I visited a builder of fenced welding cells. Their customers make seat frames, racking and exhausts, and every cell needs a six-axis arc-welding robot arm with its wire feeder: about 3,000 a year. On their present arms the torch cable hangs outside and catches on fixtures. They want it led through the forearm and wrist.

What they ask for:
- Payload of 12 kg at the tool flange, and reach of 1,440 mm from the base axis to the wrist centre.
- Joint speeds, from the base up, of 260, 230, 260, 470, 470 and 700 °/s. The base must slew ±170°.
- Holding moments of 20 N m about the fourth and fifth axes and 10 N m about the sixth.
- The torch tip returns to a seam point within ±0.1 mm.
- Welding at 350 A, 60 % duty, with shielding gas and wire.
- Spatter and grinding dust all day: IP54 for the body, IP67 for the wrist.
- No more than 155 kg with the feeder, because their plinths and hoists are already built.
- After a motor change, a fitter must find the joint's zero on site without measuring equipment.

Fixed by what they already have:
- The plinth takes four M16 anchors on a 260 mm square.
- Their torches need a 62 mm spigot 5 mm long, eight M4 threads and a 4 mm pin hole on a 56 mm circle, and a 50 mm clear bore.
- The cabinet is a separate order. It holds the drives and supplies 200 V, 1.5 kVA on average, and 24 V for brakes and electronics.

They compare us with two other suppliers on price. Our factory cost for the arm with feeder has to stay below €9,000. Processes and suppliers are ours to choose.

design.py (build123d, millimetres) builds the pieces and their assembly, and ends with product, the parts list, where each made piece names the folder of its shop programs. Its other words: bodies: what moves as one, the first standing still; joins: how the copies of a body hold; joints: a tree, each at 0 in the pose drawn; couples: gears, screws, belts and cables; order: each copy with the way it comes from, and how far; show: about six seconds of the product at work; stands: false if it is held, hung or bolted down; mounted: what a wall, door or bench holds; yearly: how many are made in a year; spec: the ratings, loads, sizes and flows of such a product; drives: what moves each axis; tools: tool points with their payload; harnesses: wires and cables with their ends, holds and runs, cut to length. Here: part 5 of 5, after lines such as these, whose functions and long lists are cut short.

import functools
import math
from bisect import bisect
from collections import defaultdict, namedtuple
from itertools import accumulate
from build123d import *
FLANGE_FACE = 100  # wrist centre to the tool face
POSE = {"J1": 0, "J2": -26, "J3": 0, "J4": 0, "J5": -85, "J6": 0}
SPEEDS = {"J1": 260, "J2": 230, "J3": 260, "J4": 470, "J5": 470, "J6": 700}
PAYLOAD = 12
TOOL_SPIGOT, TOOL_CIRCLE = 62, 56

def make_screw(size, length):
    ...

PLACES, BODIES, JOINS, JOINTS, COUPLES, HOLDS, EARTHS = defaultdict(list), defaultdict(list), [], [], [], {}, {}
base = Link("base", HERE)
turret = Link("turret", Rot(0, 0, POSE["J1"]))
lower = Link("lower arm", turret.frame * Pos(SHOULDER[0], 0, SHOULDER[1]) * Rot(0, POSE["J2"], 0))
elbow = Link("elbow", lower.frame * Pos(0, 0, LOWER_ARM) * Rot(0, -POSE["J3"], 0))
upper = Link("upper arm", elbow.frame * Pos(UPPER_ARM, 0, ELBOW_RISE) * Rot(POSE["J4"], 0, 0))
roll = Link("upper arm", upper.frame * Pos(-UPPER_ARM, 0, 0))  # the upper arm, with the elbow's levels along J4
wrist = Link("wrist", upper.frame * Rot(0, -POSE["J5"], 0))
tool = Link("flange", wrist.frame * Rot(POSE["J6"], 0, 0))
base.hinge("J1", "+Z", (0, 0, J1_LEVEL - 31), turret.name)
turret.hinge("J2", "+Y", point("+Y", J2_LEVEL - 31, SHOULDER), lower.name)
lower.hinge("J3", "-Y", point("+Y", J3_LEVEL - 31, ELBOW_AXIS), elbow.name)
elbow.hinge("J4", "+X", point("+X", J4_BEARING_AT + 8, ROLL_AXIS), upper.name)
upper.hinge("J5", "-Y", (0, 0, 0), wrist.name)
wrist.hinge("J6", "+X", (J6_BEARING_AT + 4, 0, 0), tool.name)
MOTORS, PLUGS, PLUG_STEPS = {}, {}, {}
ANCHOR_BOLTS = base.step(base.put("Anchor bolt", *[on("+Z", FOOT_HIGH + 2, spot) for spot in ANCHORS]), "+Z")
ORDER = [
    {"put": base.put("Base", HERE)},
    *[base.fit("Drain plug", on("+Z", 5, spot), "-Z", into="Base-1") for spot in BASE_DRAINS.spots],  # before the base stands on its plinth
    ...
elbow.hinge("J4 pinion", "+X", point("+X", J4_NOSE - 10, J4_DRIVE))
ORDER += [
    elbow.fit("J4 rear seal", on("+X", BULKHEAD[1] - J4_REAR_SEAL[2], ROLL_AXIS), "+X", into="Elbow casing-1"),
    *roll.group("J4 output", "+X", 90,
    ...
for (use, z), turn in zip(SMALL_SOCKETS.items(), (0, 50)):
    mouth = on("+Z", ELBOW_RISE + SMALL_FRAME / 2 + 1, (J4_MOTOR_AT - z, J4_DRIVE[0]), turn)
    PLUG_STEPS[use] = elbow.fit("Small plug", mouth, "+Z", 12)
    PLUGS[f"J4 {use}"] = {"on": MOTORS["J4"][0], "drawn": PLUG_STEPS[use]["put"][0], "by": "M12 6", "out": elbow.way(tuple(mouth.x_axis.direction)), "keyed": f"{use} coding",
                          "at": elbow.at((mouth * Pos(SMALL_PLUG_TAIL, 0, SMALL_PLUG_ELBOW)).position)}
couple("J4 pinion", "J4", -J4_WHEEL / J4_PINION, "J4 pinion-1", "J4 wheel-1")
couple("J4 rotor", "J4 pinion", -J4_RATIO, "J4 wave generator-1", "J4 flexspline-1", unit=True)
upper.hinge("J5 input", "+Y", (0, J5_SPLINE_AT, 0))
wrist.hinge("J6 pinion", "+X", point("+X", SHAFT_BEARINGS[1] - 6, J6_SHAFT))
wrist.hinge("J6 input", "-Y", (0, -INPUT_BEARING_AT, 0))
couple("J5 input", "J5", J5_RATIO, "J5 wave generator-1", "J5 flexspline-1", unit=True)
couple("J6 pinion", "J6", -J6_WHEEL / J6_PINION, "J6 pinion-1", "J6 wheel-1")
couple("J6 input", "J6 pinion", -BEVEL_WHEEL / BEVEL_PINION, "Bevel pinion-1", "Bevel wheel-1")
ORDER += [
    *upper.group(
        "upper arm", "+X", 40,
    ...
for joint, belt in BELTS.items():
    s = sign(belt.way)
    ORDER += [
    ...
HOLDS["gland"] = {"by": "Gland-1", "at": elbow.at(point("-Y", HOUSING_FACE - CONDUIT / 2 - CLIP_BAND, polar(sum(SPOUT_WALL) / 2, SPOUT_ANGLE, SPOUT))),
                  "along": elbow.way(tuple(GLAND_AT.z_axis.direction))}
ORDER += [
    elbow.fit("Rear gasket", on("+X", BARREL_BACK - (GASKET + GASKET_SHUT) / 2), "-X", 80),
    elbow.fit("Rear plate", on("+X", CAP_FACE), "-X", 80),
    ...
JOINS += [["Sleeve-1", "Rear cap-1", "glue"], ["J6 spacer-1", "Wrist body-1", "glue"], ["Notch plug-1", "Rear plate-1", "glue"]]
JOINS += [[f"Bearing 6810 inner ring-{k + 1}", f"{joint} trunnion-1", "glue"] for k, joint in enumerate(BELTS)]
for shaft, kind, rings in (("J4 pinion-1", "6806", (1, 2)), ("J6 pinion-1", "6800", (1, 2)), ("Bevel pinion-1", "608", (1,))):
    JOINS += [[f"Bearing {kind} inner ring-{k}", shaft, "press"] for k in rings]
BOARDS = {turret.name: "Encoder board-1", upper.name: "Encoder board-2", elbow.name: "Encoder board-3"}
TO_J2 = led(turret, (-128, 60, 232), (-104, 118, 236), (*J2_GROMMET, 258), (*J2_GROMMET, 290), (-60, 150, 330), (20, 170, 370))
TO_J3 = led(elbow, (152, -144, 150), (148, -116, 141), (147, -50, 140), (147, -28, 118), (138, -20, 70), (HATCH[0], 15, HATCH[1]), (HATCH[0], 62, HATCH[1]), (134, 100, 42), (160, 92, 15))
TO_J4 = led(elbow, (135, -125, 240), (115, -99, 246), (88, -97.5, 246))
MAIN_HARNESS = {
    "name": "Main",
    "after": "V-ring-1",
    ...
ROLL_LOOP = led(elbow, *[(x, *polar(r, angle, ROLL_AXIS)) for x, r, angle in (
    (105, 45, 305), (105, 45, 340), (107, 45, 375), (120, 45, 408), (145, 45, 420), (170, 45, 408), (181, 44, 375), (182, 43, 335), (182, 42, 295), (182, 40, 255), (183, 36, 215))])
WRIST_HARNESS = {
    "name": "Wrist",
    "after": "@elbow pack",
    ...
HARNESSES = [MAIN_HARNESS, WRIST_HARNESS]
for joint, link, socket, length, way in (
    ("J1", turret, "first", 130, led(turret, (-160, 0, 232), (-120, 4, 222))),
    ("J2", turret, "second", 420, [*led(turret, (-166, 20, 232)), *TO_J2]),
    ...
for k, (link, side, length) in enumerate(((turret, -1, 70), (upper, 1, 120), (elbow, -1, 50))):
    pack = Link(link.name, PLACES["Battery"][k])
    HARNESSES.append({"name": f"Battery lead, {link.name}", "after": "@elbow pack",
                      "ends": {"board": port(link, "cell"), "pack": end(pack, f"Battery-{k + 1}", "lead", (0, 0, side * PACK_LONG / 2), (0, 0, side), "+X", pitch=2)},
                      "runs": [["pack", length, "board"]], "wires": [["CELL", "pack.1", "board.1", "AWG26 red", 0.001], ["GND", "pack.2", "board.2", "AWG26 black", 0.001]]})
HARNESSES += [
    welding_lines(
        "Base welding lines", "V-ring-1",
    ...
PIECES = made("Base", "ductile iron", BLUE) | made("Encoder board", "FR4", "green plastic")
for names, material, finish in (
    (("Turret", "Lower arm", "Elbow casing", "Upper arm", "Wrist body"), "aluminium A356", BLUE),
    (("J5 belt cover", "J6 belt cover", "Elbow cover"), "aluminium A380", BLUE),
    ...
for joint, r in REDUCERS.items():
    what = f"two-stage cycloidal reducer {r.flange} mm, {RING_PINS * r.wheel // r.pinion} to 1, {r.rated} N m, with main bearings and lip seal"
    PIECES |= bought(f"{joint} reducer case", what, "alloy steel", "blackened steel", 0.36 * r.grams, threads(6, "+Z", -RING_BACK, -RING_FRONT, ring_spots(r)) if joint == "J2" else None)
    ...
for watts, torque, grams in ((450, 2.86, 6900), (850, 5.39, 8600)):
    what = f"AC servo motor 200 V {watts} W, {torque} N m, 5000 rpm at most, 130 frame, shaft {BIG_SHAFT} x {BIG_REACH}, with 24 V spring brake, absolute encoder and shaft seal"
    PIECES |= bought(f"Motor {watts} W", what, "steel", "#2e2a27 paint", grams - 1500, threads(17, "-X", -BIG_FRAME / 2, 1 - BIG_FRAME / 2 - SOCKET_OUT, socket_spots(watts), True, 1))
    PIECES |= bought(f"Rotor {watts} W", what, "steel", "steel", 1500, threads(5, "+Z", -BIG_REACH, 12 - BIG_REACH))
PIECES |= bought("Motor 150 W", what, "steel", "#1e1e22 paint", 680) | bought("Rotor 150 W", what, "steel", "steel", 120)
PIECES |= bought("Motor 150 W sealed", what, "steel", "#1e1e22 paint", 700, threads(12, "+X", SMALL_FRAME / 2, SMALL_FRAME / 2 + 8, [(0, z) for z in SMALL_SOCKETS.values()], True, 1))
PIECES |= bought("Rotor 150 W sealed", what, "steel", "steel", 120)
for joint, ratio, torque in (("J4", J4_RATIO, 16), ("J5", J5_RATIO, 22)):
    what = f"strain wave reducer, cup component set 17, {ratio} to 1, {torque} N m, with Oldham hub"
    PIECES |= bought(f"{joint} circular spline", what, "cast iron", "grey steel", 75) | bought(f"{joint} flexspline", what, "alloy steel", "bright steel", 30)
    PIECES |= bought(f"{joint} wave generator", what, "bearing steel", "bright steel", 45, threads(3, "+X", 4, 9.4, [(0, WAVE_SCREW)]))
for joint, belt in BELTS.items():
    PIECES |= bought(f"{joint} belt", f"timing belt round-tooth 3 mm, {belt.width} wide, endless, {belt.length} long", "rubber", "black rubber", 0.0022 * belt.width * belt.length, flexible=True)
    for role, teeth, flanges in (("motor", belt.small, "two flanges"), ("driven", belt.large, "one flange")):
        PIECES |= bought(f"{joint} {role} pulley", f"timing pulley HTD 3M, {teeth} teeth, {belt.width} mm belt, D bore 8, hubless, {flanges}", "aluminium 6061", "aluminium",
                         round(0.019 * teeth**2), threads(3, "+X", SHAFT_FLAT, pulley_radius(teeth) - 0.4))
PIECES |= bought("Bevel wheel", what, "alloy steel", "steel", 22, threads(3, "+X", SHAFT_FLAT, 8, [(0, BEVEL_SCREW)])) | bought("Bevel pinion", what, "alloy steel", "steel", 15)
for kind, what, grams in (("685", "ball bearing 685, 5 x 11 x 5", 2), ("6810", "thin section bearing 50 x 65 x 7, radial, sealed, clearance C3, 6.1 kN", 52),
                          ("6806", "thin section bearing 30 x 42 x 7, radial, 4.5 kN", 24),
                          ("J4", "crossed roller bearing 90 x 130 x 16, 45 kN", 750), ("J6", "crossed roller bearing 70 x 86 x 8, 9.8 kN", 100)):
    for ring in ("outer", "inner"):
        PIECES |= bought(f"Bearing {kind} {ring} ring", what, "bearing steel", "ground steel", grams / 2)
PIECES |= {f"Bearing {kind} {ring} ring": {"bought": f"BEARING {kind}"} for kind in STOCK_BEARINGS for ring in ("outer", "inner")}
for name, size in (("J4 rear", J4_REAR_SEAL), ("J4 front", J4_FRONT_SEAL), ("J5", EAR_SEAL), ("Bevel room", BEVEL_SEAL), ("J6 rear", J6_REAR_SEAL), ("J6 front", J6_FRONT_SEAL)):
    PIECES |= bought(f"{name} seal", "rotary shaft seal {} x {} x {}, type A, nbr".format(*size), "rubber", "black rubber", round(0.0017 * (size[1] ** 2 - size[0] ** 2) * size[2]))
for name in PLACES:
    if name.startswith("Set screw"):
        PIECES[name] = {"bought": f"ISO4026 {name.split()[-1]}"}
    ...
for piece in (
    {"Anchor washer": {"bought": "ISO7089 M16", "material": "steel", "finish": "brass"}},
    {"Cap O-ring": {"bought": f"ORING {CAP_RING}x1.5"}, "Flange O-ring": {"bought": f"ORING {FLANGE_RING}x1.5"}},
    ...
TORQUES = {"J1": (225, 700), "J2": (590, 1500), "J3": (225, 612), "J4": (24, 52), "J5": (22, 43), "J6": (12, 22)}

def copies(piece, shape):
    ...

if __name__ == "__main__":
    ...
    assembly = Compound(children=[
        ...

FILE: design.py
        *copies("Screw M3x16", make_screw(3, 16)),  # Screw M3x16
        *copies("Screw M4x25", make_screw(4, 25)),  # Screw M4x25
        *copies("Screw M4x14", make_screw(4, 14)),  # Screw M4x14
        *copies("Screw M6x80", make_screw(6, 80)),  # Screw M6x80
        *copies("Cover screw M4x10", make_screw(4, 10)),  # Cover screw M4x10
        *copies("Screw M4x16", make_screw(4, 16)),  # Screw M4x16
        *copies("Screw M5x8", make_screw(5, 8)),  # Screw M5x8
        *copies("Cover screw M5x12", make_screw(5, 12)),  # Cover screw M5x12
        *copies("Screw M6x14", make_screw(6, 14)),  # Screw M6x14
        *copies("Screw M5x10", make_screw(5, 10)),  # Screw M5x10
    ])

product = {
    "name": "Six-axis hollow-wrist arc welding robot, 1440 mm reach",
    "yearly": 3000,
    "pieces": PIECES,
    "bodies": BODIES,
    "joins": JOINS,
    "joints": JOINTS,
    # The J6 belt passes the J5 axis, so bending the wrist also rolls the flange by 1 in 11.8; the couples leave that out
    "couples": COUPLES,
    "drives": [{"joint": joint, "by": MOTORS[joint], "rated": rated, "peak": peak, "speed": SPEEDS[joint], "brake": True} | ({"with": "J5"} if joint == "J6" else {})
               for joint, (rated, peak) in TORQUES.items()],
    "tools": [{"on": "Flange-1", "at": tool.at(FLANGE_FACE, 0, 0), "payload_kg": PAYLOAD}],
    "harnesses": HARNESSES,
    "order": ORDER,
    "show": [
        {"move": {"J1": -35, "J2": 50, "J3": 5, "J4": 35, "J5": 25, "J6": -230}, "seconds": 1.4},
        {"move": {"J2": 62, "J3": 0, "J5": 35}, "seconds": 0.5},
        {"move": {"J1": 0, "J2": 46, "J3": -24, "J4": 0, "J5": 42, "J6": 0}, "seconds": 1.4, "steady": True},
        {"move": {"J1": 35, "J2": 62, "J3": 0, "J4": -35, "J5": 35, "J6": 230}, "seconds": 1.4, "steady": True},
        {"move": dict.fromkeys(POSE, 0), "seconds": 1.4},
    ],
    "stands": False,
    "mounted": ["Base-1", *ANCHOR_BOLTS["put"]],
    "spec": {
        "grams": 137000, "volts": 200, "watts": 1500, "ip": 54,
        "mates": [["Flange-1", f"PCD {TOOL_CIRCLE}"], ["Base-1", "holes 260"]],
        "loads": [{"on": "Flange-1", "newtons": round(9.81 * PAYLOAD), "way": [0, 0, -1], "at": tool.at(FLANGE_FACE, 0, 0)}],
    },
}
